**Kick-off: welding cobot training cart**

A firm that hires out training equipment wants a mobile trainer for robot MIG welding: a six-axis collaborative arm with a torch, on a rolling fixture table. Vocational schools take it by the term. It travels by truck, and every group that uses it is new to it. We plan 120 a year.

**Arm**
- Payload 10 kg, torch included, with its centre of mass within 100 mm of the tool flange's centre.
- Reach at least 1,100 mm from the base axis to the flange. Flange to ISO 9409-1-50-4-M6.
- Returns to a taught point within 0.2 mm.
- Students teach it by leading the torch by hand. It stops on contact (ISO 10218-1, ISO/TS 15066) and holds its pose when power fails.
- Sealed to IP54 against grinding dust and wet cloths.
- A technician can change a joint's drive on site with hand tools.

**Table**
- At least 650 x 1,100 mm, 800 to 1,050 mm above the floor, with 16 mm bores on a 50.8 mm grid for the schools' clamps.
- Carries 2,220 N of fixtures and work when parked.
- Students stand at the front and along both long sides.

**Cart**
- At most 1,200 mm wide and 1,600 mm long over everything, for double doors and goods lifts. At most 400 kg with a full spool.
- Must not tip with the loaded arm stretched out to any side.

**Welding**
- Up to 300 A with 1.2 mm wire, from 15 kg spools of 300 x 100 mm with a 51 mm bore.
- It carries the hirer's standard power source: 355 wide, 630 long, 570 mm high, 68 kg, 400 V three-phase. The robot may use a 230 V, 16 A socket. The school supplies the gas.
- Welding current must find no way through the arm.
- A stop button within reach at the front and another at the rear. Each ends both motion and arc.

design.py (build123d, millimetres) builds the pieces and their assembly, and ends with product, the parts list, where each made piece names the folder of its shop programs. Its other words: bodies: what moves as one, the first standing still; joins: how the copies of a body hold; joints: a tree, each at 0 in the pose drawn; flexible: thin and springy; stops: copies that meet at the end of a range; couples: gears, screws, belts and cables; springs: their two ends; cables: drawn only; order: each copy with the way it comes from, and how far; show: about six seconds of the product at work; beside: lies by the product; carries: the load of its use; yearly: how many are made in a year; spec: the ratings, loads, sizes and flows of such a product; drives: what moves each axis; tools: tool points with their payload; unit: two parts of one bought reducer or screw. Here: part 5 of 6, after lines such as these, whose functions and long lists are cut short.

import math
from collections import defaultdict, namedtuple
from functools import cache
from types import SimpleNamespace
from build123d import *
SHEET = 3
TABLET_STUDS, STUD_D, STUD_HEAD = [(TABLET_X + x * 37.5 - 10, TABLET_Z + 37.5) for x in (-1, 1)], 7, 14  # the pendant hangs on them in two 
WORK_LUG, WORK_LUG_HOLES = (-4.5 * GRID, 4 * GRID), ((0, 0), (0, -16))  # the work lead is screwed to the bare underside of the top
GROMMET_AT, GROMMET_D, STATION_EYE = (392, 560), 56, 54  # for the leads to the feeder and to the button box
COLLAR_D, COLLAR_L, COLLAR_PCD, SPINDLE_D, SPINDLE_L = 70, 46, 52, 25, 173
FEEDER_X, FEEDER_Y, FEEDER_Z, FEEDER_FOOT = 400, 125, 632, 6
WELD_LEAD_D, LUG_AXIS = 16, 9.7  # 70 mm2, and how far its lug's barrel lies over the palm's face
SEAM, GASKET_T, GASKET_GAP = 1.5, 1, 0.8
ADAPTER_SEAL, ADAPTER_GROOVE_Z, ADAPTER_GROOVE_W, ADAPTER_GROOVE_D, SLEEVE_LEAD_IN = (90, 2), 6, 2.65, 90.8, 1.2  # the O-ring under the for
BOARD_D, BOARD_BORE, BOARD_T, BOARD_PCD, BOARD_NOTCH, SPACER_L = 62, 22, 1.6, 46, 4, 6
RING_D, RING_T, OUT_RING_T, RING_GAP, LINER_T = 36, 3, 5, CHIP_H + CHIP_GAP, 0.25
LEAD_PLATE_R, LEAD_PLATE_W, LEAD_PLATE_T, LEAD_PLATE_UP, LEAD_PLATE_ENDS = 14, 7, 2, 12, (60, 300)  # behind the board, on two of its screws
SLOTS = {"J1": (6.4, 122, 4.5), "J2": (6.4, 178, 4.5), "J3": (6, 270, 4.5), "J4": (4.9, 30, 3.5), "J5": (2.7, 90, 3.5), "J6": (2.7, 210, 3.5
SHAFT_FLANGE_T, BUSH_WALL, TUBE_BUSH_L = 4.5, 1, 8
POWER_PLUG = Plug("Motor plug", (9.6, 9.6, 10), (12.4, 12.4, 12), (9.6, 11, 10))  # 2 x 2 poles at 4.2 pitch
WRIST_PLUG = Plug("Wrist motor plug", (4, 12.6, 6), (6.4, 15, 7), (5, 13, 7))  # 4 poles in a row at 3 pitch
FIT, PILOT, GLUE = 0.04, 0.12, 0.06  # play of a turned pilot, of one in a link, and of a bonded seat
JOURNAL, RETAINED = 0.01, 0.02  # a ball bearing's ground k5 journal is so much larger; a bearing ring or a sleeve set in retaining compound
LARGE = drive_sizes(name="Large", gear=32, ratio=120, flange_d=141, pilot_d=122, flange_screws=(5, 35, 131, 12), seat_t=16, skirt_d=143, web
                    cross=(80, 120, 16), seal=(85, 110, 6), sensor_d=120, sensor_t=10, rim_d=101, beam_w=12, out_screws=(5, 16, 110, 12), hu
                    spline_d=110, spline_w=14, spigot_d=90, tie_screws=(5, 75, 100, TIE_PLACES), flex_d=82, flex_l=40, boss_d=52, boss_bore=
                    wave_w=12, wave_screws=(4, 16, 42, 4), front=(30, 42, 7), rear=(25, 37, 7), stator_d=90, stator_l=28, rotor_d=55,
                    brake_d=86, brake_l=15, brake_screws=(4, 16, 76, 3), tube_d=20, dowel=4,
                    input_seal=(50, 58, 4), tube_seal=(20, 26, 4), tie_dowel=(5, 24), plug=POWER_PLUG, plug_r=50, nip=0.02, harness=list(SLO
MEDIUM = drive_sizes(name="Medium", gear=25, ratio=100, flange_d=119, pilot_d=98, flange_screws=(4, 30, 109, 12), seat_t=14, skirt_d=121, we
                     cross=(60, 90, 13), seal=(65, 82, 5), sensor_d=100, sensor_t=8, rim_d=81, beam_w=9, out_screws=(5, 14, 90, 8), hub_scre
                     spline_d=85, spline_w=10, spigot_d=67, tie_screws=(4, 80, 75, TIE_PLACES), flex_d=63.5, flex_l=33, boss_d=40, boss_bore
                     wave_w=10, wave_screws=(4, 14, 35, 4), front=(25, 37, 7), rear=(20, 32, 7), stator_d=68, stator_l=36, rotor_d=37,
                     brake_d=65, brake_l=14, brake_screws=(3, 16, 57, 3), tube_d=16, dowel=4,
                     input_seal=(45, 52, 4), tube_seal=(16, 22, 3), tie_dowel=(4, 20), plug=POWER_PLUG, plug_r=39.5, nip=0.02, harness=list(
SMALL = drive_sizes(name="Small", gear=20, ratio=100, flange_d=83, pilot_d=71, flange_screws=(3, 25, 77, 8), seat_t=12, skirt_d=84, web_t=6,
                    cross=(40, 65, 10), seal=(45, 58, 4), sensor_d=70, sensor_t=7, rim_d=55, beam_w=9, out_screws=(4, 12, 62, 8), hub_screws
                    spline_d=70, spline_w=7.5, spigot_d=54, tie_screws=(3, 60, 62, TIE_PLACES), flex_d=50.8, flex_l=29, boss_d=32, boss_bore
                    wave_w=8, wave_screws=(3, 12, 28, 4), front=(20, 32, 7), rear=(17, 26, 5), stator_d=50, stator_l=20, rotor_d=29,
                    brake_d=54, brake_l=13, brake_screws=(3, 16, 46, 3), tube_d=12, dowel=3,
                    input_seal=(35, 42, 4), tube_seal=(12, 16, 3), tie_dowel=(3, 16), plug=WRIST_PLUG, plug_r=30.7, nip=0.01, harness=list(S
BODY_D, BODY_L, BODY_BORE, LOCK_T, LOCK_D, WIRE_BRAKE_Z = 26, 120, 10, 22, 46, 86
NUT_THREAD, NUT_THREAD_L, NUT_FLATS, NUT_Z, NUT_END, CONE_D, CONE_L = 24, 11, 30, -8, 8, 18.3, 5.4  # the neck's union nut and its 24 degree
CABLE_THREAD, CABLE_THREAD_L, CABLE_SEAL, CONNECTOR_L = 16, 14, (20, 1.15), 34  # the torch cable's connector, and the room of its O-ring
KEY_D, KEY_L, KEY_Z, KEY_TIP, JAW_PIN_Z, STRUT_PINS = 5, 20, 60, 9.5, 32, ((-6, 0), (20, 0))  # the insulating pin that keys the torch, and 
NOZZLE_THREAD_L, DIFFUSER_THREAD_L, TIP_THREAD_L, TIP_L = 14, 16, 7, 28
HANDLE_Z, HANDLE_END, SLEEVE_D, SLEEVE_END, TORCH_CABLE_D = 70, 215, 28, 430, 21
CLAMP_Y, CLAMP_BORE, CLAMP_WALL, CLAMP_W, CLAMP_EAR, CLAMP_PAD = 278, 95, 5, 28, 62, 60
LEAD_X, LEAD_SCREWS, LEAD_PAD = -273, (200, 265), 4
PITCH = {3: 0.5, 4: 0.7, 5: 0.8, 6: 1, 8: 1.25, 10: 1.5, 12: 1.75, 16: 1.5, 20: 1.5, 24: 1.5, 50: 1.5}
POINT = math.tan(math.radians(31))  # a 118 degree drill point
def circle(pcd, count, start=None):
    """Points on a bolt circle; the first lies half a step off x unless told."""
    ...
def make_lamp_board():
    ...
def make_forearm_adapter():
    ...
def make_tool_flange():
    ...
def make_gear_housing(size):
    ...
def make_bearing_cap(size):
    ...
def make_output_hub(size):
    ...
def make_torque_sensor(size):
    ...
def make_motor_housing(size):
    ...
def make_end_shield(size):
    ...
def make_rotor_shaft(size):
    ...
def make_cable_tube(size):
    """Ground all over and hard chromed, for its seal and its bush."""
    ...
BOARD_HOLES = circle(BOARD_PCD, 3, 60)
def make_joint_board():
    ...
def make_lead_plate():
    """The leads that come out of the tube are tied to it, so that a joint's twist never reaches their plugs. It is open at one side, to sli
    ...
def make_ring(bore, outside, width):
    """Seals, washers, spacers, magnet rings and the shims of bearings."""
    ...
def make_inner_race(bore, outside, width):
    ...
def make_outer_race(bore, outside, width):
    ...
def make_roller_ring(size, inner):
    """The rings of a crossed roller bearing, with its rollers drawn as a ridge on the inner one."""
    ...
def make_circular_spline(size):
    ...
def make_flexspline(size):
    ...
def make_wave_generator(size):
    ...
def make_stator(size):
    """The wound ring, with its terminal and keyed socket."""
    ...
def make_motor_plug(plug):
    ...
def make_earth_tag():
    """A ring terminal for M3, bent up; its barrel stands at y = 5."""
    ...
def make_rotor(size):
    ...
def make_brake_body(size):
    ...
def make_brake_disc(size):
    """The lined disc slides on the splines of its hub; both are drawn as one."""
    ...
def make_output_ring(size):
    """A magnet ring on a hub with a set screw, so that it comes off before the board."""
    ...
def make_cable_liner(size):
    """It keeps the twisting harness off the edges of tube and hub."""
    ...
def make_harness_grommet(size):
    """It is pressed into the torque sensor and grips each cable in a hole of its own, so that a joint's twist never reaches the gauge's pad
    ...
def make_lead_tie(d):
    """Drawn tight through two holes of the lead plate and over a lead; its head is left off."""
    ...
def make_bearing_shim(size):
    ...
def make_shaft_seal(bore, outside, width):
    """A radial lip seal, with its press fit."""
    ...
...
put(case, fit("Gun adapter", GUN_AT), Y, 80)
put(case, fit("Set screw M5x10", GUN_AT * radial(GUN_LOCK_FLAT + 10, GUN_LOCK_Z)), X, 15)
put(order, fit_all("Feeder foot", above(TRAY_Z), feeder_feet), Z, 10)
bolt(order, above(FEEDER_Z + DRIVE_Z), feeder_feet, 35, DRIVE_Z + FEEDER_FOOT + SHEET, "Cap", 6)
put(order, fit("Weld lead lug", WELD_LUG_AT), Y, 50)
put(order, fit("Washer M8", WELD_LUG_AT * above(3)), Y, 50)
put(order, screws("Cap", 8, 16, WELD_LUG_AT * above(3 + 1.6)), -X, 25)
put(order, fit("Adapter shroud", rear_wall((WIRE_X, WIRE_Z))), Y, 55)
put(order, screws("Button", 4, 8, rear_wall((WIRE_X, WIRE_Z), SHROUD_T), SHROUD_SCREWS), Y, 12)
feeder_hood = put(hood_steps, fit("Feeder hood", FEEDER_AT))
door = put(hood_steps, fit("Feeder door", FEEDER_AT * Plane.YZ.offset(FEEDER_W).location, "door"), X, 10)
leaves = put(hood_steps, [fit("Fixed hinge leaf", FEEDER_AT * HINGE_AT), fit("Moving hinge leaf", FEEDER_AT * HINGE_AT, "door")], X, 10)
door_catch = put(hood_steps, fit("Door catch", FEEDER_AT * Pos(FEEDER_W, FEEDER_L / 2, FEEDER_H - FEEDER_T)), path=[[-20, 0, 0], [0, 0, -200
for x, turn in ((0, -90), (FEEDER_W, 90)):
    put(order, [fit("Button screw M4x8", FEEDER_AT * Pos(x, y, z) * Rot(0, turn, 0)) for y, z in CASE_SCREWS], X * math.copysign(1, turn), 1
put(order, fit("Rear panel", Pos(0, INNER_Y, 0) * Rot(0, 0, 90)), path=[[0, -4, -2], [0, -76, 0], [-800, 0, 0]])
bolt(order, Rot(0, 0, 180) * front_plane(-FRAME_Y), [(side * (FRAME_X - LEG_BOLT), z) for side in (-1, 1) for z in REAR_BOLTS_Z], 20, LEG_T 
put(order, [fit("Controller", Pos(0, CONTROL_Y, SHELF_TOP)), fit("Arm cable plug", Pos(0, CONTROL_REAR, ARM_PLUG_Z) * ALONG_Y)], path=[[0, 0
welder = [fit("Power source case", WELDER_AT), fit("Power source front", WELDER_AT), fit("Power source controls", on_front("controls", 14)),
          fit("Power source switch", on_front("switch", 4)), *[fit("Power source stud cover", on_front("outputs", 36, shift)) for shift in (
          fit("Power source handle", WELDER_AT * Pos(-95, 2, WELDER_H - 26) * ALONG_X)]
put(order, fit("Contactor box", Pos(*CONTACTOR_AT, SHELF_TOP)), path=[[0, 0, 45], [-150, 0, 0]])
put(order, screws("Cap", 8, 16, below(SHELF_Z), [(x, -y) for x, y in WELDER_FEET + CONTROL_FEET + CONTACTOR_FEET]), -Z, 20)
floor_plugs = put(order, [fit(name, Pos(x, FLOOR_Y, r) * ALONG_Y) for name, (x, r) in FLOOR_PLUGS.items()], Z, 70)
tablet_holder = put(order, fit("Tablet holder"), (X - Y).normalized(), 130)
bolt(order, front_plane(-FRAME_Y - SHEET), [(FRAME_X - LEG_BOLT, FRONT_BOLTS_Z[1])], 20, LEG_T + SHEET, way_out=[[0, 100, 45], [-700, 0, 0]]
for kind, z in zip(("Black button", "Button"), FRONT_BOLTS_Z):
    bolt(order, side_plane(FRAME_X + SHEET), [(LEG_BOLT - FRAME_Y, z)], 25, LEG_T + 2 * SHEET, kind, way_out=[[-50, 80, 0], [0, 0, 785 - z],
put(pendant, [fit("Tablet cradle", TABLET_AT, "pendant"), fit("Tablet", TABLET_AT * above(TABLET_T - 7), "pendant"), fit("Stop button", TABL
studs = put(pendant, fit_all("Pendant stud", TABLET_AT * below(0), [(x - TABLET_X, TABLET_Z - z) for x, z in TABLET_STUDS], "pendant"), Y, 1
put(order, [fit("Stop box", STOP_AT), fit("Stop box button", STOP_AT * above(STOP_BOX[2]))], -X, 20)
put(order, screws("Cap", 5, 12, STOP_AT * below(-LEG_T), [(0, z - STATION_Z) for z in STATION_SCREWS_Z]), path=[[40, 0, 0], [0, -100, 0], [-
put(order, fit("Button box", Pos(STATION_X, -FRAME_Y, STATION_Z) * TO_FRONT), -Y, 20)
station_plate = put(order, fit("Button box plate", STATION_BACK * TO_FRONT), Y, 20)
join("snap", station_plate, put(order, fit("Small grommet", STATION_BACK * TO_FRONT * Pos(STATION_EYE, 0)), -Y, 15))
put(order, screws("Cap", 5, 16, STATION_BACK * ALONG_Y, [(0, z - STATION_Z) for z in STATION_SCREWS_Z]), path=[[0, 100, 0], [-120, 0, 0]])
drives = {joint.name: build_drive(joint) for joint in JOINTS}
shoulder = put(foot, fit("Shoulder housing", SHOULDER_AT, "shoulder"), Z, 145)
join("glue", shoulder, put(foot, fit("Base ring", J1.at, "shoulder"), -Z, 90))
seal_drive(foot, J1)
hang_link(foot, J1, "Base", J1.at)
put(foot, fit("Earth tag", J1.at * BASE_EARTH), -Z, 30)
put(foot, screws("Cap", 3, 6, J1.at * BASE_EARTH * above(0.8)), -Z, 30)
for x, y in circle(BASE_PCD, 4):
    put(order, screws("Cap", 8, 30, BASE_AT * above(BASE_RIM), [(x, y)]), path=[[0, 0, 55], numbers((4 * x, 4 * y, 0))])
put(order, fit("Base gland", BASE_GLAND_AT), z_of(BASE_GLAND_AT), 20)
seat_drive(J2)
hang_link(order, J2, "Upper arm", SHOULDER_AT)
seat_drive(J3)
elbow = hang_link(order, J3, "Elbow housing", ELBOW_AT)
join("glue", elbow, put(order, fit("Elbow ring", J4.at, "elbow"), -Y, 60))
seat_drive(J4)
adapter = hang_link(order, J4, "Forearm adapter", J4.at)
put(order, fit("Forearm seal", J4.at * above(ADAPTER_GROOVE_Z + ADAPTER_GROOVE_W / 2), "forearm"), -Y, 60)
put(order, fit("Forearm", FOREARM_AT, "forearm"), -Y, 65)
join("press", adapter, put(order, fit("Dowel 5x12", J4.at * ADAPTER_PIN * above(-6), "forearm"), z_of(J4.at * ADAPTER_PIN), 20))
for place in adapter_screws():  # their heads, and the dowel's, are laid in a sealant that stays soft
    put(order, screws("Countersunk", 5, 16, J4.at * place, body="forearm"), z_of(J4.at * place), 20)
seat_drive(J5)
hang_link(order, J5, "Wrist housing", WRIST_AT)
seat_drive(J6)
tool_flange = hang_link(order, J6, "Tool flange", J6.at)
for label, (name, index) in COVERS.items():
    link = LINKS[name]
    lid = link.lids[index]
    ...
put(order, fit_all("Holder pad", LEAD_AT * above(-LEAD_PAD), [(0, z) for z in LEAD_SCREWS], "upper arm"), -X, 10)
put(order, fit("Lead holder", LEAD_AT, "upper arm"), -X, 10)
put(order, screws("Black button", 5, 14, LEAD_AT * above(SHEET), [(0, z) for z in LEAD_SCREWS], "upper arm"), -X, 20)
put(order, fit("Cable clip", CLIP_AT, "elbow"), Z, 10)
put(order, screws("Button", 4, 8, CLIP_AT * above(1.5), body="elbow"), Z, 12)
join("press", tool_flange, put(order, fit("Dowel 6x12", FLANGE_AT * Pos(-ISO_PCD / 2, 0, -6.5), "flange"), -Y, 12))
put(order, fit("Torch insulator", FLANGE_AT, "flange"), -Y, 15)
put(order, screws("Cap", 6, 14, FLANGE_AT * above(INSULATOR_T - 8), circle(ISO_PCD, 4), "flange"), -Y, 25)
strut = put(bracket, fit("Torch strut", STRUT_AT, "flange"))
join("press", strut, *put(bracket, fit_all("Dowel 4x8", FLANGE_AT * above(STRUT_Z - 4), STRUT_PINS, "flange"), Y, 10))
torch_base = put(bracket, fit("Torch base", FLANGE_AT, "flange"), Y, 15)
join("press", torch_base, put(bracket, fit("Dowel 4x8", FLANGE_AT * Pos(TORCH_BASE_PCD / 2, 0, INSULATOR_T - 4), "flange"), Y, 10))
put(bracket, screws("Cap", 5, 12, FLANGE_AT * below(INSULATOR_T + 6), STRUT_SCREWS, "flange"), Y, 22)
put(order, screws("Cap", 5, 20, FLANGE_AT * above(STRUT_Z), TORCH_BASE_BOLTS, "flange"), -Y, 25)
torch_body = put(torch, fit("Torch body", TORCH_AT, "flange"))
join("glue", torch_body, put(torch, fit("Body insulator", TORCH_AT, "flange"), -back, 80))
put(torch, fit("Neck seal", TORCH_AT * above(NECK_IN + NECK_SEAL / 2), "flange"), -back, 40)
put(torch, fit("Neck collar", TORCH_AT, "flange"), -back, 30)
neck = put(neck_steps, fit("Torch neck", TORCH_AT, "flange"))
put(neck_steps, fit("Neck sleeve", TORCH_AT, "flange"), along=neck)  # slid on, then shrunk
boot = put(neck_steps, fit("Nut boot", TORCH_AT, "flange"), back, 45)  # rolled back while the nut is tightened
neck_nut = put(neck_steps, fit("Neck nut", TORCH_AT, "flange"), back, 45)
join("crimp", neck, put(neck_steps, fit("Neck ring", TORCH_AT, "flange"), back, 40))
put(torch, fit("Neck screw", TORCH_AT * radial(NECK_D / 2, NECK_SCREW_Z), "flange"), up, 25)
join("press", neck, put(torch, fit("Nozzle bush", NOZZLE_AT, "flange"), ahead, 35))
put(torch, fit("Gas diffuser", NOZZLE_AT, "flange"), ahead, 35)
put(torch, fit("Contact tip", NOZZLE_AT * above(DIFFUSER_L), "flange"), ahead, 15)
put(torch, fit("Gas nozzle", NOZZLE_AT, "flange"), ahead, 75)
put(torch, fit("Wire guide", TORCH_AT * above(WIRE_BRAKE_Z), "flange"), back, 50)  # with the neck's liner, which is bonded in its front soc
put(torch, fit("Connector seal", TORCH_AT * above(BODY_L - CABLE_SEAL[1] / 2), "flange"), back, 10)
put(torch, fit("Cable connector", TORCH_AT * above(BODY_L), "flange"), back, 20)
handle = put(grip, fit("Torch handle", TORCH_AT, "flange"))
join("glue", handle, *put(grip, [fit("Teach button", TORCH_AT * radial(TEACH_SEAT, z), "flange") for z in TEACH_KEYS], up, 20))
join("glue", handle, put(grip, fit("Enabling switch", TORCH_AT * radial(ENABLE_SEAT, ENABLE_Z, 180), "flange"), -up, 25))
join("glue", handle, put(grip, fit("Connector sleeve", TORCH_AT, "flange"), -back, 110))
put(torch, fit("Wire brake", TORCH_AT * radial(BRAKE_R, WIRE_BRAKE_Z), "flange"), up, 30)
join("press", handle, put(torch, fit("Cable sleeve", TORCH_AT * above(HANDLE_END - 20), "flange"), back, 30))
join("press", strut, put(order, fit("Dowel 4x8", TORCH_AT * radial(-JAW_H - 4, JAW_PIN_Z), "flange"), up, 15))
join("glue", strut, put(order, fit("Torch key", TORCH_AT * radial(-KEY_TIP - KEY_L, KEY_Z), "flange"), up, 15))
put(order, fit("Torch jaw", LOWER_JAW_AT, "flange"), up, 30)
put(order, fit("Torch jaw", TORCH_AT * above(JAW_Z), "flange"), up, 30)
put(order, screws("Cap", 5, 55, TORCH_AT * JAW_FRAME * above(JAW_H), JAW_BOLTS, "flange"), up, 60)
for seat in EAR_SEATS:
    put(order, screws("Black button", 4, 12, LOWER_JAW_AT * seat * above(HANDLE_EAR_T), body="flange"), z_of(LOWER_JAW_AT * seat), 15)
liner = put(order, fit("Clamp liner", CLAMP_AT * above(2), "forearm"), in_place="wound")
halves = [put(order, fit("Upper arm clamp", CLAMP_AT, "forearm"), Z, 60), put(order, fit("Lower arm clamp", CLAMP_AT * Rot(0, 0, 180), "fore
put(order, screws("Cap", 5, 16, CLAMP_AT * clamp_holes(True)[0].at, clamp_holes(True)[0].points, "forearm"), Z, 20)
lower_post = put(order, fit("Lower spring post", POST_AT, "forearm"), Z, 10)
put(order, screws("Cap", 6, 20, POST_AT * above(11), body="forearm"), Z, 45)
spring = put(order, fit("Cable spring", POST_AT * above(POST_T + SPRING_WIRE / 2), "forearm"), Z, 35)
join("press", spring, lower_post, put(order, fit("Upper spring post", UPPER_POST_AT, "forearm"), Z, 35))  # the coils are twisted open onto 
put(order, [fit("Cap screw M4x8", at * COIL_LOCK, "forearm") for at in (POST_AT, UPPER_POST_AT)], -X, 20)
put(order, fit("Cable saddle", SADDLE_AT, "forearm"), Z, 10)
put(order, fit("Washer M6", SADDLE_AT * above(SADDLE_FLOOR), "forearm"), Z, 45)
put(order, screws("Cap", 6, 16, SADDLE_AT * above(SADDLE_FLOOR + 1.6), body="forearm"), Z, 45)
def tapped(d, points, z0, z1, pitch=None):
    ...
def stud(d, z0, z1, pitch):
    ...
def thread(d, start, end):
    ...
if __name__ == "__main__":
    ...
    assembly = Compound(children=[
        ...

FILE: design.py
        places["Lamp board"][0] * make_lamp_board(),  # Lamp board-1
        *[at * make_joint_board() for at in places["Joint board"]],  # Joint board
        places["Shoulder board"][0] * make_joint_board(),  # Shoulder board-1
        places["Wrist board"][0] * make_joint_board(),  # Wrist board-1
        places["Forearm adapter"][0] * make_forearm_adapter(),  # Forearm adapter-1
        places["Tool flange"][0] * make_tool_flange(),  # Tool flange-1
        *[at * make_gear_housing("Large") for at in places["Large gear housing"]],  # Large gear housing
        *[at * make_bearing_cap("Large") for at in places["Large bearing cap"]],  # Large bearing cap
        *[at * make_output_hub("Large") for at in places["Large output hub"]],  # Large output hub
        *[at * make_torque_sensor("Large") for at in places["Large torque sensor"]],  # Large torque sensor
        *[at * make_motor_housing("Large") for at in places["Large motor housing"]],  # Large motor housing
        *[at * make_end_shield("Large") for at in places["Large end shield"]],  # Large end shield
        *[at * make_rotor_shaft("Large") for at in places["Large rotor shaft"]],  # Large rotor shaft
        *[at * make_cable_tube("Large") for at in places["Large cable tube"]],  # Large cable tube
        *[at * make_circular_spline("Large") for at in places["Large circular spline"]],  # Large circular spline
        *[at * make_flexspline("Large") for at in places["Large flexspline"]],  # Large flexspline
        *[at * make_wave_generator("Large") for at in places["Large wave generator"]],  # Large wave generator
        *[at * make_roller_ring("Large", True) for at in places["Large crossed roller inner ring"]],  # Large crossed roller inner ring
        *[at * make_roller_ring("Large", False) for at in places["Large crossed roller outer ring"]],  # Large crossed roller outer ring
        *[at * make_stator("Large") for at in places["Large stator"]],  # Large stator
        *[at * make_rotor("Large") for at in places["Large rotor"]],  # Large rotor
        *[at * make_brake_body("Large") for at in places["Large brake body"]],  # Large brake body
        *[at * make_brake_disc("Large") for at in places["Large brake disc"]],  # Large brake disc
        *[at * make_shaft_seal(*LARGE.seal) for at in places["Large lip seal"]],  # Large lip seal
        *[at * make_ring(LARGE.flange_d, LARGE.flange_d + 6, SEAM + 0.3) for at in places["Large seam seal"]],  # Large seam seal
        *[at * make_gauge_foil("Large") for at in places["Large gauge foil"]],  # Large gauge foil
        *[at * make_ring(LARGE.rear[0] - 0.4 + GLUE, RING_D, RING_T) for at in places["Large motor encoder ring"]],  # Large motor encoder ring
        *[at * make_output_ring("Large") for at in places["Large output encoder ring"]],  # Large output encoder ring
        *[at * make_cable_liner("Large") for at in places["Large cable liner"]],  # Large cable liner
        places["Medium gear housing"][0] * make_gear_housing("Medium"),  # Medium gear housing-1
        places["Medium bearing cap"][0] * make_bearing_cap("Medium"),  # Medium bearing cap-1
        places["Medium output hub"][0] * make_output_hub("Medium"),  # Medium output hub-1
        places["Medium torque sensor"][0] * make_torque_sensor("Medium"),  # Medium torque sensor-1
        places["Medium motor housing"][0] * make_motor_housing("Medium"),  # Medium motor housing-1
        places["Medium end shield"][0] * make_end_shield("Medium"),  # Medium end shield-1
        places["Medium rotor shaft"][0] * make_rotor_shaft("Medium"),  # Medium rotor shaft-1
        places["Medium cable tube"][0] * make_cable_tube("Medium"),  # Medium cable tube-1
        places["Medium circular spline"][0] * make_circular_spline("Medium"),  # Medium circular spline-1
        places["Medium flexspline"][0] * make_flexspline("Medium"),  # Medium flexspline-1
        places["Medium wave generator"][0] * make_wave_generator("Medium"),  # Medium wave generator-1
        places["Medium crossed roller inner ring"][0] * make_roller_ring("Medium", True),  # Medium crossed roller inner ring-1
        places["Medium crossed roller outer ring"][0] * make_roller_ring("Medium", False),  # Medium crossed roller outer ring-1
        places["Medium stator"][0] * make_stator("Medium"),  # Medium stator-1
        places["Medium rotor"][0] * make_rotor("Medium"),  # Medium rotor-1
        places["Medium brake body"][0] * make_brake_body("Medium"),  # Medium brake body-1
        places["Medium brake disc"][0] * make_brake_disc("Medium"),  # Medium brake disc-1
        places["Medium lip seal"][0] * make_shaft_seal(*MEDIUM.seal),  # Medium lip seal-1
        places["Medium seam seal"][0] * make_ring(MEDIUM.flange_d, MEDIUM.flange_d + 6, SEAM + 0.3),  # Medium seam seal-1
        places["Medium gauge foil"][0] * make_gauge_foil("Medium"),  # Medium gauge foil-1
        places["Medium motor encoder ring"][0] * make_ring(MEDIUM.rear[0] - 0.4 + GLUE, RING_D, RING_T),  # Medium motor encoder ring-1
        places["Medium output encoder ring"][0] * make_output_ring("Medium"),  # Medium output encoder ring-1
        places["Medium cable liner"][0] * make_cable_liner("Medium"),  # Medium cable liner-1
        *[at * make_gear_housing("Small") for at in places["Small gear housing"]],  # Small gear housing
        *[at * make_bearing_cap("Small") for at in places["Small bearing cap"]],  # Small bearing cap
        *[at * make_output_hub("Small") for at in places["Small output hub"]],  # Small output hub
        *[at * make_torque_sensor("Small") for at in places["Small torque sensor"]],  # Small torque sensor
        *[at * make_motor_housing("Small") for at in places["Small motor housing"]],  # Small motor housing
        *[at * make_end_shield("Small") for at in places["Small end shield"]],  # Small end shield
        *[at * make_rotor_shaft("Small") for at in places["Small rotor shaft"]],  # Small rotor shaft
        *[at * make_cable_tube("Small") for at in places["Small cable tube"]],  # Small cable tube
        *[at * make_circular_spline("Small") for at in places["Small circular spline"]],  # Small circular spline
        *[at * make_flexspline("Small") for at in places["Small flexspline"]],  # Small flexspline
        *[at * make_wave_generator("Small") for at in places["Small wave generator"]],  # Small wave generator
        *[at * make_roller_ring("Small", True) for at in places["Small crossed roller inner ring"]],  # Small crossed roller inner ring
        *[at * make_roller_ring("Small", False) for at in places["Small crossed roller outer ring"]],  # Small crossed roller outer ring
        *[at * make_stator("Small") for at in places["Small stator"]],  # Small stator
        *[at * make_rotor("Small") for at in places["Small rotor"]],  # Small rotor
        *[at * make_brake_body("Small") for at in places["Small brake body"]],  # Small brake body
        *[at * make_brake_disc("Small") for at in places["Small brake disc"]],  # Small brake disc
        *[at * make_shaft_seal(*SMALL.seal) for at in places["Small lip seal"]],  # Small lip seal
        *[at * make_ring(SMALL.flange_d, SMALL.flange_d + 6, SEAM + 0.3) for at in places["Small seam seal"]],  # Small seam seal
        *[at * make_gauge_foil("Small") for at in places["Small gauge foil"]],  # Small gauge foil
        *[at * make_ring(SMALL.rear[0] - 0.4 + GLUE, RING_D, RING_T) for at in places["Small motor encoder ring"]],  # Small motor encoder ring
        *[at * make_output_ring("Small") for at in places["Small output encoder ring"]],  # Small output encoder ring
        *[at * make_cable_liner("Small") for at in places["Small cable liner"]],  # Small cable liner
        *[at * make_inner_race(17, 26, 5) for at in places["Bearing 6803 inner ring"]],  # Bearing 6803 inner ring
        *[at * make_outer_race(17, 26, 5) for at in places["Bearing 6803 outer ring"]],  # Bearing 6803 outer ring
        *[at * make_inner_race(20, 32, 7) for at in places["Bearing 6804 inner ring"]],  # Bearing 6804 inner ring
        *[at * make_outer_race(20, 32, 7) for at in places["Bearing 6804 outer ring"]],  # Bearing 6804 outer ring
        *[at * make_inner_race(25, 37, 7) for at in places["Bearing 6805 inner ring"]],  # Bearing 6805 inner ring
        *[at * make_outer_race(25, 37, 7) for at in places["Bearing 6805 outer ring"]],  # Bearing 6805 outer ring
        *[at * make_inner_race(30, 42, 7) for at in places["Bearing 6806 inner ring"]],  # Bearing 6806 inner ring
        *[at * make_outer_race(30, 42, 7) for at in places["Bearing 6806 outer ring"]],  # Bearing 6806 outer ring
        *[at * make_motor_plug(POWER_PLUG) for at in places["Motor plug"]],  # Motor plug
        *[at * make_ring(3.2, 6, SPACER_L) for at in places["Board spacer"]],  # Board spacer
        *[at * make_round((0, -8), (0.6, -8), (3, -6.8), (3, 0), (0, 0)) for at in places["Set screw M3x8"]],  # Set screw M3x8
        places["Base gland"][0] * make_round((14, -11), (20, -11), (20, 0), (26, 0), (26, 6, 1), (22, 6), (22, 12), (26, 12), (26, 32, 2), (22, 32), (19, 62, 1), (14, 62)),  # Base gland-1
        places["Cable clip"][0] * make_cable_clip(),  # Cable clip-1
        *[at * make_ring(5.4, 16, LEAD_PAD) for at in places["Holder pad"]],  # Holder pad
        places["Clamp liner"][0] * make_ring(91.6, CLAMP_BORE + 0.4, CLAMP_W - 4),  # Clamp liner-1
        places["Torch insulator"][0] * make_torch_insulator(),  # Torch insulator-1
        places["Torch base"][0] * make_torch_base(),  # Torch base-1
        places["Torch strut"][0] * make_torch_strut(),  # Torch strut-1
        *[at * make_torch_jaw() for at in places["Torch jaw"]],  # Torch jaw
        places["Torch body"][0] * make_torch_body(),  # Torch body-1
        places["Neck collar"][0] * make_neck_collar(),  # Neck collar-1
        places["Torch neck"][0] * make_torch_neck(),  # Torch neck-1
        places["Nozzle bush"][0] * make_nozzle_bush(),  # Nozzle bush-1
        places["Gas nozzle"][0] * make_gas_nozzle(),  # Gas nozzle-1
        places["Neck sleeve"][0] * make_neck_sleeve(),  # Neck sleeve-1
        places["Neck seal"][0] * make_o_ring(13, 1.5),  # Neck seal-1
        places["Enabling switch"][0] * make_panel_switch(ENABLE_D, ENABLE_DEEP, 8),  # Enabling switch-1
        places["Gas diffuser"][0] * make_gas_diffuser(),  # Gas diffuser-1
        places["Torch handle"][0] * make_torch_handle(),  # Torch handle-1
        places["Contact tip"][0] * make_round((1.4, -TIP_THREAD_L), (6, -TIP_THREAD_L, 0.5), (6, 0), (8, 0), (8, TIP_L - 6), (5, TIP_L), (1.4, TIP_L)),  # Contact tip-1
        places["Neck screw"][0] * make_round((0, -0.4 - 2 * POINT), (3.8, -0.4 - 0.1 * POINT), (3.8, 0.2), (5, 0.8), (5, 17), (14, 17, 1), (14, 29, 2), (0, 29)),  # Neck screw-1
        places["Wire brake"][0] * make_wire_brake(),  # Wire brake-1
        *[at * make_panel_switch(TEACH_D, TEACH_DEEP, 4) for at in places["Teach button"]],  # Teach button
        places["Cable sleeve"][0] * make_round((TORCH_CABLE_D, 0), (SLEEVE_D + 1, 0), (SLEEVE_D + 1, 20), (SLEEVE_D + 3, 22), (SLEEVE_D, SLEEVE_END - HANDLE_END + 20, 1), (TORCH_CABLE_D, SLEEVE_END - HANDLE_END + 20)),  # Cable sleeve-1
        places["Upper arm clamp"][0] * make_arm_clamp(True),  # Upper arm clamp-1
        places["Lower arm clamp"][0] * make_arm_clamp(False),  # Lower arm clamp-1
        places["Lower spring post"][0] * make_spring_post(True),  # Lower spring post-1
        places["Upper spring post"][0] * make_spring_post(False),  # Upper spring post-1
        places["Cable spring"][0] * make_cable_spring(),  # Cable spring-1
        places["Cable saddle"][0] * make_cable_saddle(),  # Cable saddle-1
        *[at * make_caster_plate() for at in places["Caster plate"]],  # Caster plate
        *[at * make_caster_fork() for at in places["Caster fork"]],  # Caster fork
        *[at * make_caster_wheel() for at in places["Caster wheel"]],  # Caster wheel
        *[at * make_levelling_foot() for at in places["Levelling foot"]],  # Levelling foot
        places["Power source case"][0] * make_welder_case(),  # Power source case-1
        places["Power source front"][0] * make_welder_front(),  # Power source front-1
        places["Power source controls"][0] * make_welder_controls(),  # Power source controls-1
        places["Power source plate"][0] * make_welder_plate(),  # Power source plate-1
        places["Power source switch"][0] * make_welder_switch(),  # Power source switch-1
        *[at * make_stud_cover() for at in places["Power source stud cover"]],  # Power source stud cover

        places["Power source handle"][0] * make_round((0, 0), (20, 0), (20, 190), (0, 190)),  # Power source handle-1
        places["Arm cable plug"][0] * make_arm_plug(),  # Arm cable plug-1
        places["Controller"][0] * make_controller(),  # Controller-1
        places["Tablet cradle"][0] * make_tablet_cradle(),  # Tablet cradle-1
        places["Tablet"][0] * make_tablet(),  # Tablet-1
        places["Stop button"][0] * make_round((0, 0), (12, 0), (12, 8), (22, 8), (22, 16, 3), (0, 16)),  # Stop button-1
        places["Button box"][0] * make_button_box(),  # Button box-1
        places["Wire spool"][0] * make_wire_spool(),  # Wire spool-1
        places["Spool retainer"][0] * make_spool_nut(),  # Spool retainer-1
        places["Drag washer"][0] * make_ring(SPINDLE_D, 44, 4),  # Drag washer-1
        places["Spindle washer"][0] * make_ring(8.4, 44, 3),  # Spindle washer-1
        *[at * make_hood_clip() for at in places["Hood clip"]],  # Hood clip
        places["Wire drive"][0] * make_wire_drive(),  # Wire drive-1
        *[at * make_feed_roll() for at in places["Drive roll"]],  # Drive roll
        *[at * make_feed_roll() for at in places["Pressure roll"]],  # Pressure roll
        places["Feed pinion"][0] * make_feed_pinion(),  # Feed pinion-1
        *[at * make_pressure_knob() for at in places["Pressure knob"]],  # Pressure knob
        places["Inlet guide"][0] * make_round((2, -13), (12, -13, 0.5), (12, 0), (20, 0), (20, 30, 2), (8, 30), (8, 18), (5, 18), (2, 10)),  # Inlet guide-1
        places["Gun adapter"][0] * make_gun_adapter(),  # Gun adapter-1
        places["Gas valve"][0] * make_gas_valve(),  # Gas valve-1
        places["Cable gland"][0] * make_round((7, -8), (12, -8), (12, 0), (17, 0), (17, 16, 3), (7, 16)),  # Cable gland-1
        places["Gland nut"][0] * make_ring(12, 18, 4),  # Gland nut-1
        *[at * make_ring(6.6, 24, FEEDER_FOOT) for at in places["Feeder foot"]],  # Feeder foot
        *[at * make_thin_nut(12, 18) for at in places["Thin nut M12"]],  # Thin nut M12
        *[at * make_ring(13, 24, 2.5) for at in places["Washer M12"]],  # Washer M12
        *[at * make_round((4, -0.9), (5.4, -0.9), (5.4, 0), (7.9, 0), (7.9, 2), (4, 2)) for at in places["Clinch nut M4"]],  # Clinch nut M4
        *[at * make_round((0, -9.5), (2.9, -7.2), (2.9, 0), (5.5, 0), (5.5, 2.4, 0.9), (0, 2.4)) for at in places["Tapping screw"]],  # Tapping screw
        places["Grommet"][0] * make_round((GROMMET_D - 8, -2), (GROMMET_D + 6, -2), (GROMMET_D + 6, 0), (GROMMET_D, 0), (GROMMET_D, SHEET), (GROMMET_D + 6, SHEET), (GROMMET_D + 6, SHEET + 2), (GROMMET_D - 8, SHEET + 2)),  # Grommet-1
        places["Small grommet"][0] * make_round((5, -1.5), (13, -1.5), (13, 0), (9, 0), (9, SHEET), (13, SHEET), (13, SHEET + 1.5), (5, SHEET + 1.5)),  # Small grommet-1
        places["Work lead lug"][0] * make_cable_lug(WELD_LEAD_D, 3, 6.4, WORK_LUG_HOLES),  # Work lead lug-1
        places["Earth lug"][0] * make_cable_lug(4, 1, 8.4),  # Earth lug-1
        *[at * make_ring(8.4, 15, 0.8) for at in places["Earth lock washer"]],  # Earth lock washer
        *[at * make_ring(6.4, 12, 1.6) for at in places["Washer M6"]],  # Washer M6
        places["Body insulator"][0] * make_body_insulator(),  # Body insulator-1
        places["Mains plug"][0] * make_round((0, 0), (16, 0), (36, 20), (36, 55, 2), (0, 55)),  # Mains plug-1
        places["Welding mains plug"][0] * make_round((0, 0), (30, 0), (60, 30), (60, 130, 3), (0, 130)),  # Welding mains plug-1
        places["Gas coupling"][0] * make_round((5, 0), (10, 0), (10, 18), (22, 18), (22, 42, 2), (5, 42)),  # Gas coupling-1
        *[at * make_cap_screw(6, 14) for at in places["Cap screw M6x14"]],  # Cap screw M6x14
        *[at * make_cap_screw(6, 12) for at in places["Cap screw M6x12"]],  # Cap screw M6x12
        *[at * make_button_screw(8, 20) for at in places["Button screw M8x20"]],  # Button screw M8x20
        *[at * make_lock_nut(8) for at in places["Lock nut M8"]],  # Lock nut M8
        *[at * make_lock_nut(12) for at in places["Lock nut M12"]],  # Lock nut M12
        *[at * make_button_screw(8, 16) for at in places["Button screw M8x16"]],  # Button screw M8x16
        *[at * make_cap_screw(8, 20) for at in places["Cap screw M8x20"]],  # Cap screw M8x20
        *[at * make_button_screw(8, 20) for at in places["Black button screw M8x20"]],  # Black button screw M8x20
        *[at * make_button_screw(5, 10) for at in places["Button screw M5x10"]],  # Button screw M5x10
        places["Button screw M5x14"][0] * make_button_screw(5, 14),  # Button screw M5x14-1
        places["Lock nut M5"][0] * make_lock_nut(5),  # Lock nut M5-1
        *[at * make_cap_screw(8, 16) for at in places["Cap screw M8x16"]],  # Cap screw M8x16
        *[at * make_cap_screw(6, 20) for at in places["Cap screw M6x20"]],  # Cap screw M6x20
        *[at * make_lock_nut(6) for at in places["Lock nut M6"]],  # Lock nut M6
        *[at * make_button_screw(4, 8) for at in places["Button screw M4x8"]],  # Button screw M4x8
        places["Black button screw M8x25"][0] * make_button_screw(8, 25),  # Black button screw M8x25-1
        *[at * make_button_screw(8, 25) for at in places["Button screw M8x25"]],  # Button screw M8x25
        *[at * make_cap_screw(5, 16) for at in places["Cap screw M5x16"]],  # Cap screw M5x16
        *[at * make_cap_screw(4, 16) for at in places["Cap screw M4x16"]],  # Cap screw M4x16
        *[at * make_cap_screw(5, 75) for at in places["Cap screw M5x75"]],  # Cap screw M5x75
        *[at * make_cap_screw(8, 45) for at in places["Cap screw M8x45"]],  # Cap screw M8x45
        *[at * make_dowel(4, 8) for at in places["Dowel 4x8"]],  # Dowel 4x8
        *[at * make_button_screw(3, 12) for at in places["Button screw M3x12"]],  # Button screw M3x12
        *[at * make_cap_screw(4, 14) for at in places["Cap screw M4x14"]],  # Cap screw M4x14
        *[at * make_cap_screw(4, 80) for at in places["Cap screw M4x80"]],  # Cap screw M4x80
        *[at * make_cap_screw(6, 35) for at in places["Cap screw M6x35"]],  # Cap screw M6x35
        *[at * make_cap_screw(3, 16) for at in places["Cap screw M3x16"]],  # Cap screw M3x16
        *[at * make_cap_screw(3, 12) for at in places["Cap screw M3x12"]],  # Cap screw M3x12
        *[at * make_cap_screw(3, 60) for at in places["Cap screw M3x60"]],  # Cap screw M3x60
        *[at * make_cap_screw(5, 30) for at in places["Cap screw M5x30"]],  # Cap screw M5x30
        *[at * make_dowel(3, 8) for at in places["Dowel 3x8"]],  # Dowel 3x8
        *[at * make_cap_screw(5, 35) for at in places["Cap screw M5x35"]],  # Cap screw M5x35
        *[at * make_cap_screw(8, 30) for at in places["Cap screw M8x30"]],  # Cap screw M8x30
        *[at * make_cap_screw(4, 30) for at in places["Cap screw M4x30"]],  # Cap screw M4x30
        *[at * make_cap_screw(5, 14) for at in places["Cap screw M5x14"]],  # Cap screw M5x14
        *[at * make_cap_screw(3, 25) for at in places["Cap screw M3x25"]],  # Cap screw M3x25
        *[at * make_cap_screw(4, 12) for at in places["Cap screw M4x12"]],  # Cap screw M4x12
        *[at * make_sunk_screw(5, 16) for at in places["Countersunk screw M5x16"]],  # Countersunk screw M5x16
        *[at * make_cap_screw(3, 10) for at in places["Cap screw M3x10"]],  # Cap screw M3x10
        *[at * make_button_screw(5, 14) for at in places["Black button screw M5x14"]],  # Black button screw M5x14
        places["Dowel 6x12"][0] * make_dowel(6, 12),  # Dowel 6x12-1
        *[at * make_cap_screw(5, 12) for at in places["Cap screw M5x12"]],  # Cap screw M5x12
        *[at * make_cap_screw(5, 20) for at in places["Cap screw M5x20"]],  # Cap screw M5x20
        *[at * make_cap_screw(5, 55) for at in places["Cap screw M5x55"]],  # Cap screw M5x55
        *[at * make_cap_screw(4, 8) for at in places["Cap screw M4x8"]],  # Cap screw M4x8
        places["Cap screw M6x16"][0] * make_cap_screw(6, 16),  # Cap screw M6x16-1
        *[at * make_shaft_seal(*LARGE.input_seal) for at in places["Large input seal"]],  # Large input seal
        *[at * make_shaft_seal(*LARGE.tube_seal) for at in places["Large tube seal"]],  # Large tube seal
        *[at * make_ring(LARGE.tube_d, LARGE.tube_d + 2 * BUSH_WALL + 0.04, TUBE_BUSH_L) for at in places["Large tube bush"]],  # Large tube bush
        *[at * make_shaft_clip(LARGE.front[0]) for at in places["Large shaft retaining ring"]],  # Large shaft retaining ring
        *[at * make_bore_clip(LARGE.front[1]) for at in places["Large bore retaining ring"]],  # Large bore retaining ring
        *[at * make_harness_grommet("Large") for at in places["Large harness grommet"]],  # Large harness grommet
        *[at * make_shaft_seal(*MEDIUM.input_seal) for at in places["Medium input seal"]],  # Medium input seal
        *[at * make_shaft_seal(*MEDIUM.tube_seal) for at in places["Medium tube seal"]],  # Medium tube seal
        *[at * make_ring(MEDIUM.tube_d, MEDIUM.tube_d + 2 * BUSH_WALL + 0.04, TUBE_BUSH_L) for at in places["Medium tube bush"]],  # Medium tube bush
        *[at * make_shaft_clip(MEDIUM.front[0]) for at in places["Medium shaft retaining ring"]],  # Medium shaft retaining ring
        *[at * make_bore_clip(MEDIUM.front[1]) for at in places["Medium bore retaining ring"]],  # Medium bore retaining ring
        *[at * make_harness_grommet("Medium") for at in places["Medium harness grommet"]],  # Medium harness grommet
        *[at * make_shaft_seal(*SMALL.input_seal) for at in places["Small input seal"]],  # Small input seal
        *[at * make_shaft_seal(*SMALL.tube_seal) for at in places["Small tube seal"]],  # Small tube seal
        *[at * make_ring(SMALL.tube_d, SMALL.tube_d + 2 * BUSH_WALL + 0.04, TUBE_BUSH_L) for at in places["Small tube bush"]],  # Small tube bush
        *[at * make_shaft_clip(SMALL.front[0]) for at in places["Small shaft retaining ring"]],  # Small shaft retaining ring
        *[at * make_bore_clip(SMALL.front[1]) for at in places["Small bore retaining ring"]],  # Small bore retaining ring
        *[at * make_harness_grommet("Small") for at in places["Small harness grommet"]],  # Small harness grommet
        *[at * make_motor_plug(WRIST_PLUG) for at in places["Wrist motor plug"]],  # Wrist motor plug
        *[at * make_earth_tag() for at in places["Earth tag"]],  # Earth tag
        *[at * make_cap_screw(3, 6) for at in places["Cap screw M3x6"]],  # Cap screw M3x6
        *[at * make_dowel(5, 24) for at in places["Dowel 5x24"]],  # Dowel 5x24
        *[at * make_dowel(4, 20) for at in places["Dowel 4x20"]],  # Dowel 4x20
        *[at * make_dowel(3, 16) for at in places["Dowel 3x16"]],  # Dowel 3x16
        *[at * make_pull_dowel(5, 12) for at in places["Dowel 5x12"]],  # Dowel 5x12
        *[at * make_wire_guide() for at in places["Wire guide"]],  # Wire guide
        *[at * make_cable_connector() for at in places["Cable connector"]],  # Cable connector
        *[at * make_o_ring(16, 1.5) for at in places["Connector seal"]],  # Connector seal
        *[at * make_neck_nut() for at in places["Neck nut"]],  # Neck nut
        *[at * make_neck_ring() for at in places["Neck ring"]],  # Neck ring
        *[at * make_nut_boot() for at in places["Nut boot"]],  # Nut boot
        *[at * make_dowel(KEY_D - RETAINED, KEY_L) for at in places["Torch key"]],  # Torch key
        *[at * make_pressure_arm(0) for at in places["Inlet pressure arm"]],  # Inlet pressure arm
        *[at * make_pressure_arm(1) for at in places["Outlet pressure arm"]],  # Outlet pressure arm
        *[at * make_pressure_spring() for at in places["Pressure spring"]],  # Pressure spring
        *[at * make_drive_base() for at in places["Drive base"]],  # Drive base
        *[at * make_inlet_bezel() for at in places["Inlet bezel"]],  # Inlet bezel
        *[at * make_adapter_shroud() for at in places["Adapter shroud"]],  # Adapter shroud
        *[at * make_feeder_door() for at in places["Feeder door"]],  # Feeder door
        *[at * make_hinge_leaf(False) for at in places["Fixed hinge leaf"]],  # Fixed hinge leaf
        *[at * make_hinge_leaf(True) for at in places["Moving hinge leaf"]],  # Moving hinge leaf
        *[at * make_door_catch() for at in places["Door catch"]],  # Door catch
        *[at * make_exit_grommet() for at in places["Exit grommet"]],  # Exit grommet
        *[at * make_wire_eyelet() for at in places["Wire eyelet"]],  # Wire eyelet
        *[at * make_plate_sheet() for at in places["Arm plate sheet"]],  # Arm plate sheet
        *[at * make_plate_bush() for at in places["Arm plate bush"]],  # Arm plate bush
        *[at * make_round((0, -5), (4, -5, 0.4), (4, 0), (STUD_D, 0), (STUD_D, SHEET + 0.5), (STUD_HEAD, SHEET + 1.5), (STUD_HEAD, SHEET + 3.5, 0.8), (0, SHEET + 3.5)) for at in places["Pendant stud"]],  # Pendant stud
        *[at * make_stop_box() for at in places["Stop box"]],  # Stop box
        *[at * make_round((0, 0), (28, 0), (28, 14), (40, 14), (40, 26, 4), (0, 26)) for at in places["Stop box button"]],  # Stop box button
        *[at * make_contactor_box() for at in places["Contactor box"]],  # Contactor box
        *[at * make_ring(6.4, 14, 1.6) for at in places["Contact washer M6"]],  # Contact washer M6
        *[at * make_sunk_screw(12, 60) for at in places["Countersunk screw M12x60"]],  # Countersunk screw M12x60
        *[at * make_dowel(6, 24) for at in places["Dowel 6x24"]],  # Dowel 6x24
        *[at * make_button_screw(5, 16) for at in places["Button screw M5x16"]],  # Button screw M5x16
        *[at * make_bearing_shim("Large") for at in places["Large bearing shim"]],  # Large bearing shim
        *[at * make_bearing_shim("Medium") for at in places["Medium bearing shim"]],  # Medium bearing shim
        *[at * make_bearing_shim("Small") for at in places["Small bearing shim"]],  # Small bearing shim
        *[at * make_lead_plate() for at in places["Lead plate"]],  # Lead plate
        *[at * make_ring(3.2, 6, LEAD_PLATE_UP) for at in places["Lead plate spacer"]],  # Lead plate spacer
        *[at * make_lead_tie(SLOTS["sensor"][2]) for at in places["Sensor lead tie"]],  # Sensor lead tie
        *[at * make_lead_tie(SLOTS["bus"][2]) for at in places["Bus lead tie"]],  # Bus lead tie

        *[at * make_o_ring(*ADAPTER_SEAL) for at in places["Forearm seal"]],  # Forearm seal
        *[at * make_connector_sleeve() for at in places["Connector sleeve"]],  # Connector sleeve
        *[at * make_button_screw(4, 12) for at in places["Black button screw M4x12"]],  # Black button screw M4x12
        *[at * make_adapter_bush() for at in places["Adapter bush"]],  # Adapter bush
        *[at * make_set_screw(5, 10) for at in places["Set screw M5x10"]],  # Set screw M5x10
        *[at * make_cable_lug(WELD_LEAD_D, 3, 8.4) for at in places["Weld lead lug"]],  # Weld lead lug
        *[at * make_ring(8.4, 16, 1.6) for at in places["Washer M8"]],  # Washer M8
    ])

product = {
    "name": "Welding cobot training cart",
    "yearly": 120,
    "pieces": {
        "Front right leg": {"folder": "front_right_leg", "material": "mild steel S235", "finish": "#1c1c1e paint"},
        "Rear right leg": {"folder": "rear_right_leg", "material": "mild steel S235", "finish": "#1c1c1e paint"},
        "Rear left leg": {"folder": "rear_left_leg", "material": "mild steel S235", "finish": "#1c1c1e paint"},
        "Front left leg": {"folder": "front_left_leg", "material": "mild steel S235", "finish": "#1c1c1e paint"},
        "Foot plate": {"folder": "foot_plate", "material": "mild steel S235", "finish": "#1c1c1e paint"},
        "Side rail": {"folder": "side_rail", "material": "mild steel S235", "finish": "#1c1c1e paint"},
        "End rail": {"folder": "end_rail", "material": "mild steel S235", "finish": "#1c1c1e paint"},
        "Cross rib": {"folder": "cross_rib", "material": "mild steel S235", "finish": "#1c1c1e paint"},
        "Table top": {"folder": "table_top", "material": "mild steel S235", "finish": "blackened steel"},
        "Arm plate": {"folder": "arm_plate", "material": "mild steel S235", "finish": "blackened steel"},
        "Shelf": {"folder": "shelf", "material": "mild steel S235", "finish": "#1c1c1e paint"},
        "Side panel": {"folder": "side_panel", "material": "mild steel S235", "finish": "#1c1c1e paint"},
        "Rear panel": {"folder": "rear_panel", "material": "mild steel S235", "finish": "#1c1c1e paint"},
        "Tablet holder": {"folder": "tablet_holder", "material": "mild steel S235", "finish": "#1c1c1e paint"},
        "Button box plate": {"folder": "button_box_plate", "material": "mild steel S235", "finish": "#1c1c1e paint"},
        "Spool hanger": {"folder": "spool_hanger", "material": "mild steel S235", "finish": "#1c1c1e paint"},
        "Feeder tray": {"folder": "feeder_tray", "material": "mild steel S235", "finish": "#1c1c1e paint"},
        "Lead holder": {"folder": "lead_holder", "material": "mild steel S235", "finish": "#1c1c1e paint"},
        "Feeder case": {"folder": "feeder_case", "material": "steel DC01", "finish": "#c8102e paint"},
        "Feeder hood": {"folder": "feeder_hood", "material": "steel DC01", "finish": "#c8102e paint"},
        "Spool spindle": {"folder": "spool_spindle", "material": "aluminium 6061-T6", "finish": "aluminium"},
        "Spool hub": {"folder": "spool_hub", "material": "acetal (POM)", "finish": "black plastic", "threads": stud(HUB_THREAD, HUB_END - HUB_THREAD_L, HUB_END, PITCH[HUB_THREAD])},
        "Spool hood back": {"folder": "spool_hood_back", "material": "ABS", "finish": "#2a2a2c plastic"},
        "Spool hood front": {"folder": "spool_hood_front", "material": "ABS", "finish": "#2a2a2c plastic"},
        "Base": {"folder": "base", "material": "aluminium A356", "finish": "#f2f2f0 paint"},
        "Shoulder housing": {"folder": "shoulder_housing", "material": "aluminium A356", "finish": "#f2f2f0 paint"},
        "Upper arm": {"folder": "upper_arm", "material": "aluminium A356", "finish": "#f2f2f0 paint"},
        "Elbow housing": {"folder": "elbow_housing", "material": "aluminium A356", "finish": "#f2f2f0 paint"},
        "Forearm": {"folder": "forearm", "material": "aluminium A356", "finish": "#f2f2f0 paint"},
        "Wrist housing": {"folder": "wrist_housing", "material": "aluminium A356", "finish": "#f2f2f0 paint"},
        "Shoulder cover": {"folder": "shoulder_cover", "material": "PA12", "finish": "#f2f2f0 paint"},
        "Shoulder gasket": {"folder": "shoulder_gasket", "material": "rubber NBR", "finish": "dark grey rubber"},
        "Lower arm cover": {"folder": "lower_arm_cover", "material": "PA12", "finish": "#f2f2f0 paint"},
        "Lower arm gasket": {"folder": "lower_arm_gasket", "material": "rubber NBR", "finish": "dark grey rubber"},
        "Upper arm cover": {"folder": "upper_arm_cover", "material": "PA12", "finish": "#f2f2f0 paint"},
        "Upper arm gasket": {"folder": "upper_arm_gasket", "material": "rubber NBR", "finish": "dark grey rubber"},
        "Elbow cover": {"folder": "elbow_cover", "material": "PA12", "finish": "#f2f2f0 paint"},
        "Elbow gasket": {"folder": "elbow_gasket", "material": "rubber NBR", "finish": "dark grey rubber"},
        "Forearm cover": {"folder": "forearm_cover", "material": "PA12", "finish": "#f2f2f0 paint"},
        "Forearm gasket": {"folder": "forearm_gasket", "material": "rubber NBR", "finish": "dark grey rubber"},
        "Wrist cover": {"folder": "wrist_cover", "material": "PA12", "finish": "#f2f2f0 paint"},
        "Wrist gasket": {"folder": "wrist_gasket", "material": "rubber NBR", "finish": "dark grey rubber"},
        "Base ring": {"folder": "base_ring", "material": "PA12", "finish": "#7cc242 paint"},
        "Elbow ring": {"folder": "elbow_ring", "material": "PA12", "finish": "#7cc242 paint"},
        "Lamp diffuser": {"folder": "lamp_diffuser", "material": "resin", "finish": "#e4efe0 plastic"},
        "Lamp board": {"folder": "lamp_board", "material": "FR4", "finish": "green"},
        "Joint board": {"folder": "joint_board", "material": "FR4", "finish": "green"},
        "Shoulder board": {"folder": "shoulder_board", "material": "FR4", "finish": "green"},
        "Wrist board": {"folder": "wrist_board", "material": "FR4", "finish": "green"},
        "Forearm adapter": {"folder": "forearm_adapter", "material": "aluminium 6061-T6", "finish": "aluminium"},
        "Tool flange": {"folder": "tool_flange", "material": "aluminium 6061-T6", "finish": "#1c1c1e paint"},
        "Large gear housing": {"folder": "large_gear_housing", "material": "aluminium 6061-T6", "finish": "aluminium"},
        "Large bearing cap": {"folder": "large_bearing_cap", "material": "aluminium 6061-T6", "finish": "aluminium"},
        "Large output hub": {"folder": "large_output_hub", "material": "steel C45", "finish": "steel"},
        "Large torque sensor": {"folder": "large_torque_sensor", "material": "alloy steel 42CrMo4", "finish": "steel"},
        "Large motor housing": {"folder": "large_motor_housing", "material": "aluminium 6061-T6", "finish": "aluminium"},
        "Large end shield": {"folder": "large_end_shield", "material": "aluminium 6061-T6", "finish": "aluminium"},
        "Large rotor shaft": {"folder": "large_rotor_shaft", "material": "steel C45", "finish": "steel"},
        "Large cable tube": {"folder": "large_cable_tube", "material": "stainless steel 304", "finish": "chrome"},
        "Large circular spline": {"bought": "strain wave reducer set, high-torque type, size 32, 120:1", "finish": "steel", "material": "steel", "grams": 410},
        "Large flexspline": {"bought": "strain wave reducer set, high-torque type, size 32, 120:1", "finish": "steel", "material": "steel", "grams": 190, "threads": tapped(LARGE.hub_screws[0], circle(*LARGE.hub_screws[2:]), -1, -1 - LARGE.boss_t)},
        "Large wave generator": {"bought": "strain wave reducer set, high-torque type, size 32, 120:1", "finish": "steel", "material": "steel", "grams": 290},
        "Large crossed roller inner ring": {"bought": "crossed roller bearing RB8016", "finish": "steel", "material": "steel", "grams": 300},
        "Large crossed roller outer ring": {"bought": "crossed roller bearing RB8016", "finish": "steel", "material": "steel", "grams": 400},
        "Large stator": {"bought": "frameless servo motor 90 x 28, 200 V, 780 W, 3.1 N m, peak 9", "finish": "copper", "material": "steel", "grams": 620},
        "Large rotor": {"bought": "frameless servo motor 90 x 28, 200 V, 780 W, 3.1 N m, peak 9", "finish": "dark grey paint", "material": "steel", "grams": 260},
        "Large brake body": {"bought": "spring-applied brake 86 x 15, 24 V, 9 W, 5.2 N m", "finish": "blackened steel", "material": "steel", "grams": 480, "threads": tapped(3, BOARD_HOLES, LARGE.brake_z, LARGE.brake_z + 6)},
        "Large brake disc": {"bought": "spring-applied brake 86 x 15, 24 V, 9 W, 5.2 N m", "finish": "steel", "material": "steel", "grams": 70},
        "Large lip seal": {"bought": "slim radial shaft seal 85 x 110 x 6", "finish": "black rubber", "material": "rubber NBR"},
        "Large seam seal": {"bought": "lip-type face seal 141", "finish": "dark grey rubber", "material": "rubber NBR"},
        "Large gauge foil": {"bought": "strain gauge foil, full bridge 1 kohm, large", "finish": "#c98a2b plastic", "material": "polyimide", "grams": 1},
        "Large motor encoder ring": {"bought": "magnetic nonius encoder ring 36, bore 24.6", "finish": "dark grey paint", "material": "steel", "grams": 15},
        "Large output encoder ring": {"bought": "magnetic nonius encoder ring 36 on a hub, bore 20", "finish": "dark grey paint", "material": "steel", "grams": 30, "threads": thread(3, (-RING_D / 2, 0, OUT_RING_T / 2), (-LARGE.tube_d / 2, 0, OUT_RING_T / 2))},
        "Large cable liner": {"bought": "polyamide liner tube 18 x 0.25", "finish": "white plastic", "material": "PA6", "grams": 2},
        "Medium gear housing": {"folder": "medium_gear_housing", "material": "aluminium 6061-T6", "finish": "aluminium"},
        "Medium bearing cap": {"folder": "medium_bearing_cap", "material": "aluminium 6061-T6", "finish": "aluminium"},
        "Medium output hub": {"folder": "medium_output_hub", "material": "steel C45", "finish": "steel"},
        "Medium torque sensor": {"folder": "medium_torque_sensor", "material": "alloy steel 42CrMo4", "finish": "steel"},
        "Medium motor housing": {"folder": "medium_motor_housing", "material": "aluminium 6061-T6", "finish": "aluminium"},
        "Medium end shield": {"folder": "medium_end_shield", "material": "aluminium 6061-T6", "finish": "aluminium"},
        "Medium rotor shaft": {"folder": "medium_rotor_shaft", "material": "steel C45", "finish": "steel"},
        "Medium cable tube": {"folder": "medium_cable_tube", "material": "stainless steel 304", "finish": "chrome"},
        "Medium circular spline": {"bought": "strain wave reducer set, high-torque type, size 25, 100:1", "finish": "steel", "material": "steel", "grams": 190},
        "Medium flexspline": {"bought": "strain wave reducer set, high-torque type, size 25, 100:1", "finish": "steel", "material": "steel", "grams": 90, "threads": tapped(MEDIUM.hub_screws[0], circle(*MEDIUM.hub_screws[2:]), -1, -1 - MEDIUM.boss_t)},
        "Medium wave generator": {"bought": "strain wave reducer set, high-torque type, size 25, 100:1", "finish": "steel", "material": "steel", "grams": 140},
        "Medium crossed roller inner ring": {"bought": "crossed roller bearing RB6013", "finish": "steel", "material": "steel", "grams": 130},
        "Medium crossed roller outer ring": {"bought": "crossed roller bearing RB6013", "finish": "steel", "material": "steel", "grams": 170},
        "Medium stator": {"bought": "frameless servo motor 68 x 36, 200 V, 600 W, 1.9 N m, peak 5.5", "finish": "copper", "material": "steel", "grams": 520},
        "Medium rotor": {"bought": "frameless servo motor 68 x 36, 200 V, 600 W, 1.9 N m, peak 5.5", "finish": "dark grey paint", "material": "steel", "grams": 100},
        "Medium brake body": {"bought": "spring-applied brake 65 x 14, 24 V, 7 W, 2.8 N m", "finish": "blackened steel", "material": "steel", "grams": 240, "threads": tapped(3, BOARD_HOLES, MEDIUM.brake_z, MEDIUM.brake_z + 6)},
        "Medium brake disc": {"bought": "spring-applied brake 65 x 14, 24 V, 7 W, 2.8 N m", "finish": "steel", "material": "steel", "grams": 40},
        "Medium lip seal": {"bought": "slim radial shaft seal 65 x 82 x 5", "finish": "black rubber", "material": "rubber NBR"},
        "Medium seam seal": {"bought": "lip-type face seal 119", "finish": "dark grey rubber", "material": "rubber NBR"},
        "Medium gauge foil": {"bought": "strain gauge foil, full bridge 1 kohm, medium", "finish": "#c98a2b plastic", "material": "polyimide", "grams": 1},
        "Medium motor encoder ring": {"bought": "magnetic nonius encoder ring 36, bore 19.6", "finish": "dark grey paint", "material": "steel", "grams": 15},
        "Medium output encoder ring": {"bought": "magnetic nonius encoder ring 36 on a hub, bore 16", "finish": "dark grey paint", "material": "steel", "grams": 30, "threads": thread(3, (-RING_D / 2, 0, OUT_RING_T / 2), (-MEDIUM.tube_d / 2, 0, OUT_RING_T / 2))},
        "Medium cable liner": {"bought": "polyamide liner tube 14 x 0.25", "finish": "white plastic", "material": "PA6", "grams": 2},
        "Small gear housing": {"folder": "small_gear_housing", "material": "aluminium 6061-T6", "finish": "aluminium"},
        "Small bearing cap": {"folder": "small_bearing_cap", "material": "aluminium 6061-T6", "finish": "aluminium"},
        "Small output hub": {"folder": "small_output_hub", "material": "steel C45", "finish": "steel"},
        "Small torque sensor": {"folder": "small_torque_sensor", "material": "alloy steel 42CrMo4", "finish": "steel"},
        "Small motor housing": {"folder": "small_motor_housing", "material": "aluminium 6061-T6", "finish": "aluminium"},
        "Small end shield": {"folder": "small_end_shield", "material": "aluminium 6061-T6", "finish": "aluminium"},
        "Small rotor shaft": {"folder": "small_rotor_shaft", "material": "steel C45", "finish": "steel"},
        "Small cable tube": {"folder": "small_cable_tube", "material": "stainless steel 304", "finish": "chrome"},
        "Small circular spline": {"bought": "strain wave reducer set, high-torque type, size 20, 100:1", "finish": "steel", "material": "steel", "grams": 115},
        "Small flexspline": {"bought": "strain wave reducer set, high-torque type, size 20, 100:1", "finish": "steel", "material": "steel", "grams": 60, "threads": tapped(SMALL.hub_screws[0], circle(*SMALL.hub_screws[2:]), -1, -1 - SMALL.boss_t)},
        "Small wave generator": {"bought": "strain wave reducer set, high-torque type, size 20, 100:1", "finish": "steel", "material": "steel", "grams": 85},
        "Small crossed roller inner ring": {"bought": "crossed roller bearing RB4010", "finish": "steel", "material": "steel", "grams": 70},
        "Small crossed roller outer ring": {"bought": "crossed roller bearing RB4010", "finish": "steel", "material": "steel", "grams": 90},
        "Small stator": {"bought": "frameless servo motor 50 x 20, 200 V, 170 W, 0.54 N m, peak 1.7", "finish": "copper", "material": "steel", "grams": 150},
        "Small rotor": {"bought": "frameless servo motor 50 x 20, 200 V, 170 W, 0.54 N m, peak 1.7", "finish": "dark grey paint", "material": "steel", "grams": 40},
        "Small brake body": {"bought": "spring-applied brake 54 x 13, 24 V, 5 W, 1 N m", "finish": "blackened steel", "material": "steel", "grams": 150, "threads": tapped(3, BOARD_HOLES, SMALL.brake_z, SMALL.brake_z + 6)},
        "Small brake disc": {"bought": "spring-applied brake 54 x 13, 24 V, 5 W, 1 N m", "finish": "steel", "material": "steel", "grams": 25},
        "Small lip seal": {"bought": "slim radial shaft seal 45 x 58 x 4", "finish": "black rubber", "material": "rubber NBR"},
        "Small seam seal": {"bought": "lip-type face seal 83", "finish": "dark grey rubber", "material": "rubber NBR"},
        "Small gauge foil": {"bought": "strain gauge foil, full bridge 1 kohm, small", "finish": "#c98a2b plastic", "material": "polyimide", "grams": 1},
        "Small motor encoder ring": {"bought": "magnetic nonius encoder ring 36, bore 16.6", "finish": "dark grey paint", "material": "steel", "grams": 15},
        "Small output encoder ring": {"bought": "magnetic nonius encoder ring 36 on a hub, bore 12", "finish": "dark grey paint", "material": "steel", "grams": 30, "threads": thread(3, (-RING_D / 2, 0, OUT_RING_T / 2), (-SMALL.tube_d / 2, 0, OUT_RING_T / 2))},
        "Small cable liner": {"bought": "polyamide liner tube 10 x 0.25", "finish": "white plastic", "material": "PA6", "grams": 2},
        "Bearing 6803 inner ring": {"bought": "BEARING 6803"},
        "Bearing 6803 outer ring": {"bought": "BEARING 6803"},
        "Bearing 6804 inner ring": {"bought": "BEARING 6804"},
        "Bearing 6804 outer ring": {"bought": "BEARING 6804"},
        "Bearing 6805 inner ring": {"bought": "BEARING 6805"},
        "Bearing 6805 outer ring": {"bought": "BEARING 6805"},
        "Bearing 6806 inner ring": {"bought": "deep-groove ball bearing 30 x 42 x 7", "finish": "steel", "material": "steel", "grams": 12},
        "Bearing 6806 outer ring": {"bought": "deep-groove ball bearing 30 x 42 x 7", "finish": "steel", "material": "steel", "grams": 12},
        "Motor plug": {"bought": "keyed latching 4-pole plug, 4.2 pitch, 600 V, 13 A", "finish": "#e8e4d8 plastic", "material": "PA6", "grams": 3},
        "Board spacer": {"bought": "spacer sleeve 3.2 x 6 x 6", "finish": "brass", "material": "brass", "grams": 1},
        "Set screw M3x8": {"bought": "cone-point set screw M3 x 8", "finish": "blackened steel", "material": "steel", "grams": 0.3, "threads": stud(3, 0, -6.8, 0.5)},
        "Base gland": {"bought": "sealed cable gland with bend guard, 20 x 1.5 thread", "finish": "light grey plastic", "material": "PA6", "grams": 22, "threads": stud(20, 0, -11, 1.5)},
        "Cable clip": {"bought": "P-clip 15", "finish": "zinc steel", "material": "steel", "grams": 6},
        "Holder pad": {"bought": "rubber washer 5 x 16 x 4", "finish": "black rubber", "material": "rubber NBR"},
        "Clamp liner": {"bought": "rubber liner strip 24 x 2", "finish": "black rubber", "material": "rubber EPDM"},
        "Torch insulator": {"folder": "torch_insulator", "material": "phenolic laminate", "finish": "black plastic"},
        "Torch base": {"folder": "torch_base", "material": "aluminium 6061-T6", "finish": "#1c1c1e paint"},
        "Torch strut": {"folder": "torch_strut", "material": "aluminium 6061-T6", "finish": "#1c1c1e paint"},
        "Torch jaw": {"folder": "torch_jaw", "material": "aluminium 6061-T6", "finish": "aluminium"},
        "Torch body": {"folder": "torch_body", "material": "brass C360", "finish": "brass", "threads": stud(NUT_THREAD, 0, NUT_THREAD_L - 2.65, PITCH[NUT_THREAD]) + tapped(CABLE_THREAD, [(0, 0)], BODY_L - CABLE_SEAL[1], BODY_L - CABLE_THREAD_L - 2)},
        "Neck collar": {"folder": "neck_collar", "material": "phenolic laminate", "finish": "black plastic"},
        "Torch neck": {"folder": "torch_neck", "material": "copper", "finish": "nickel", "threads": thread(12, neck_end(0), neck_end(-NECK_TAP))},
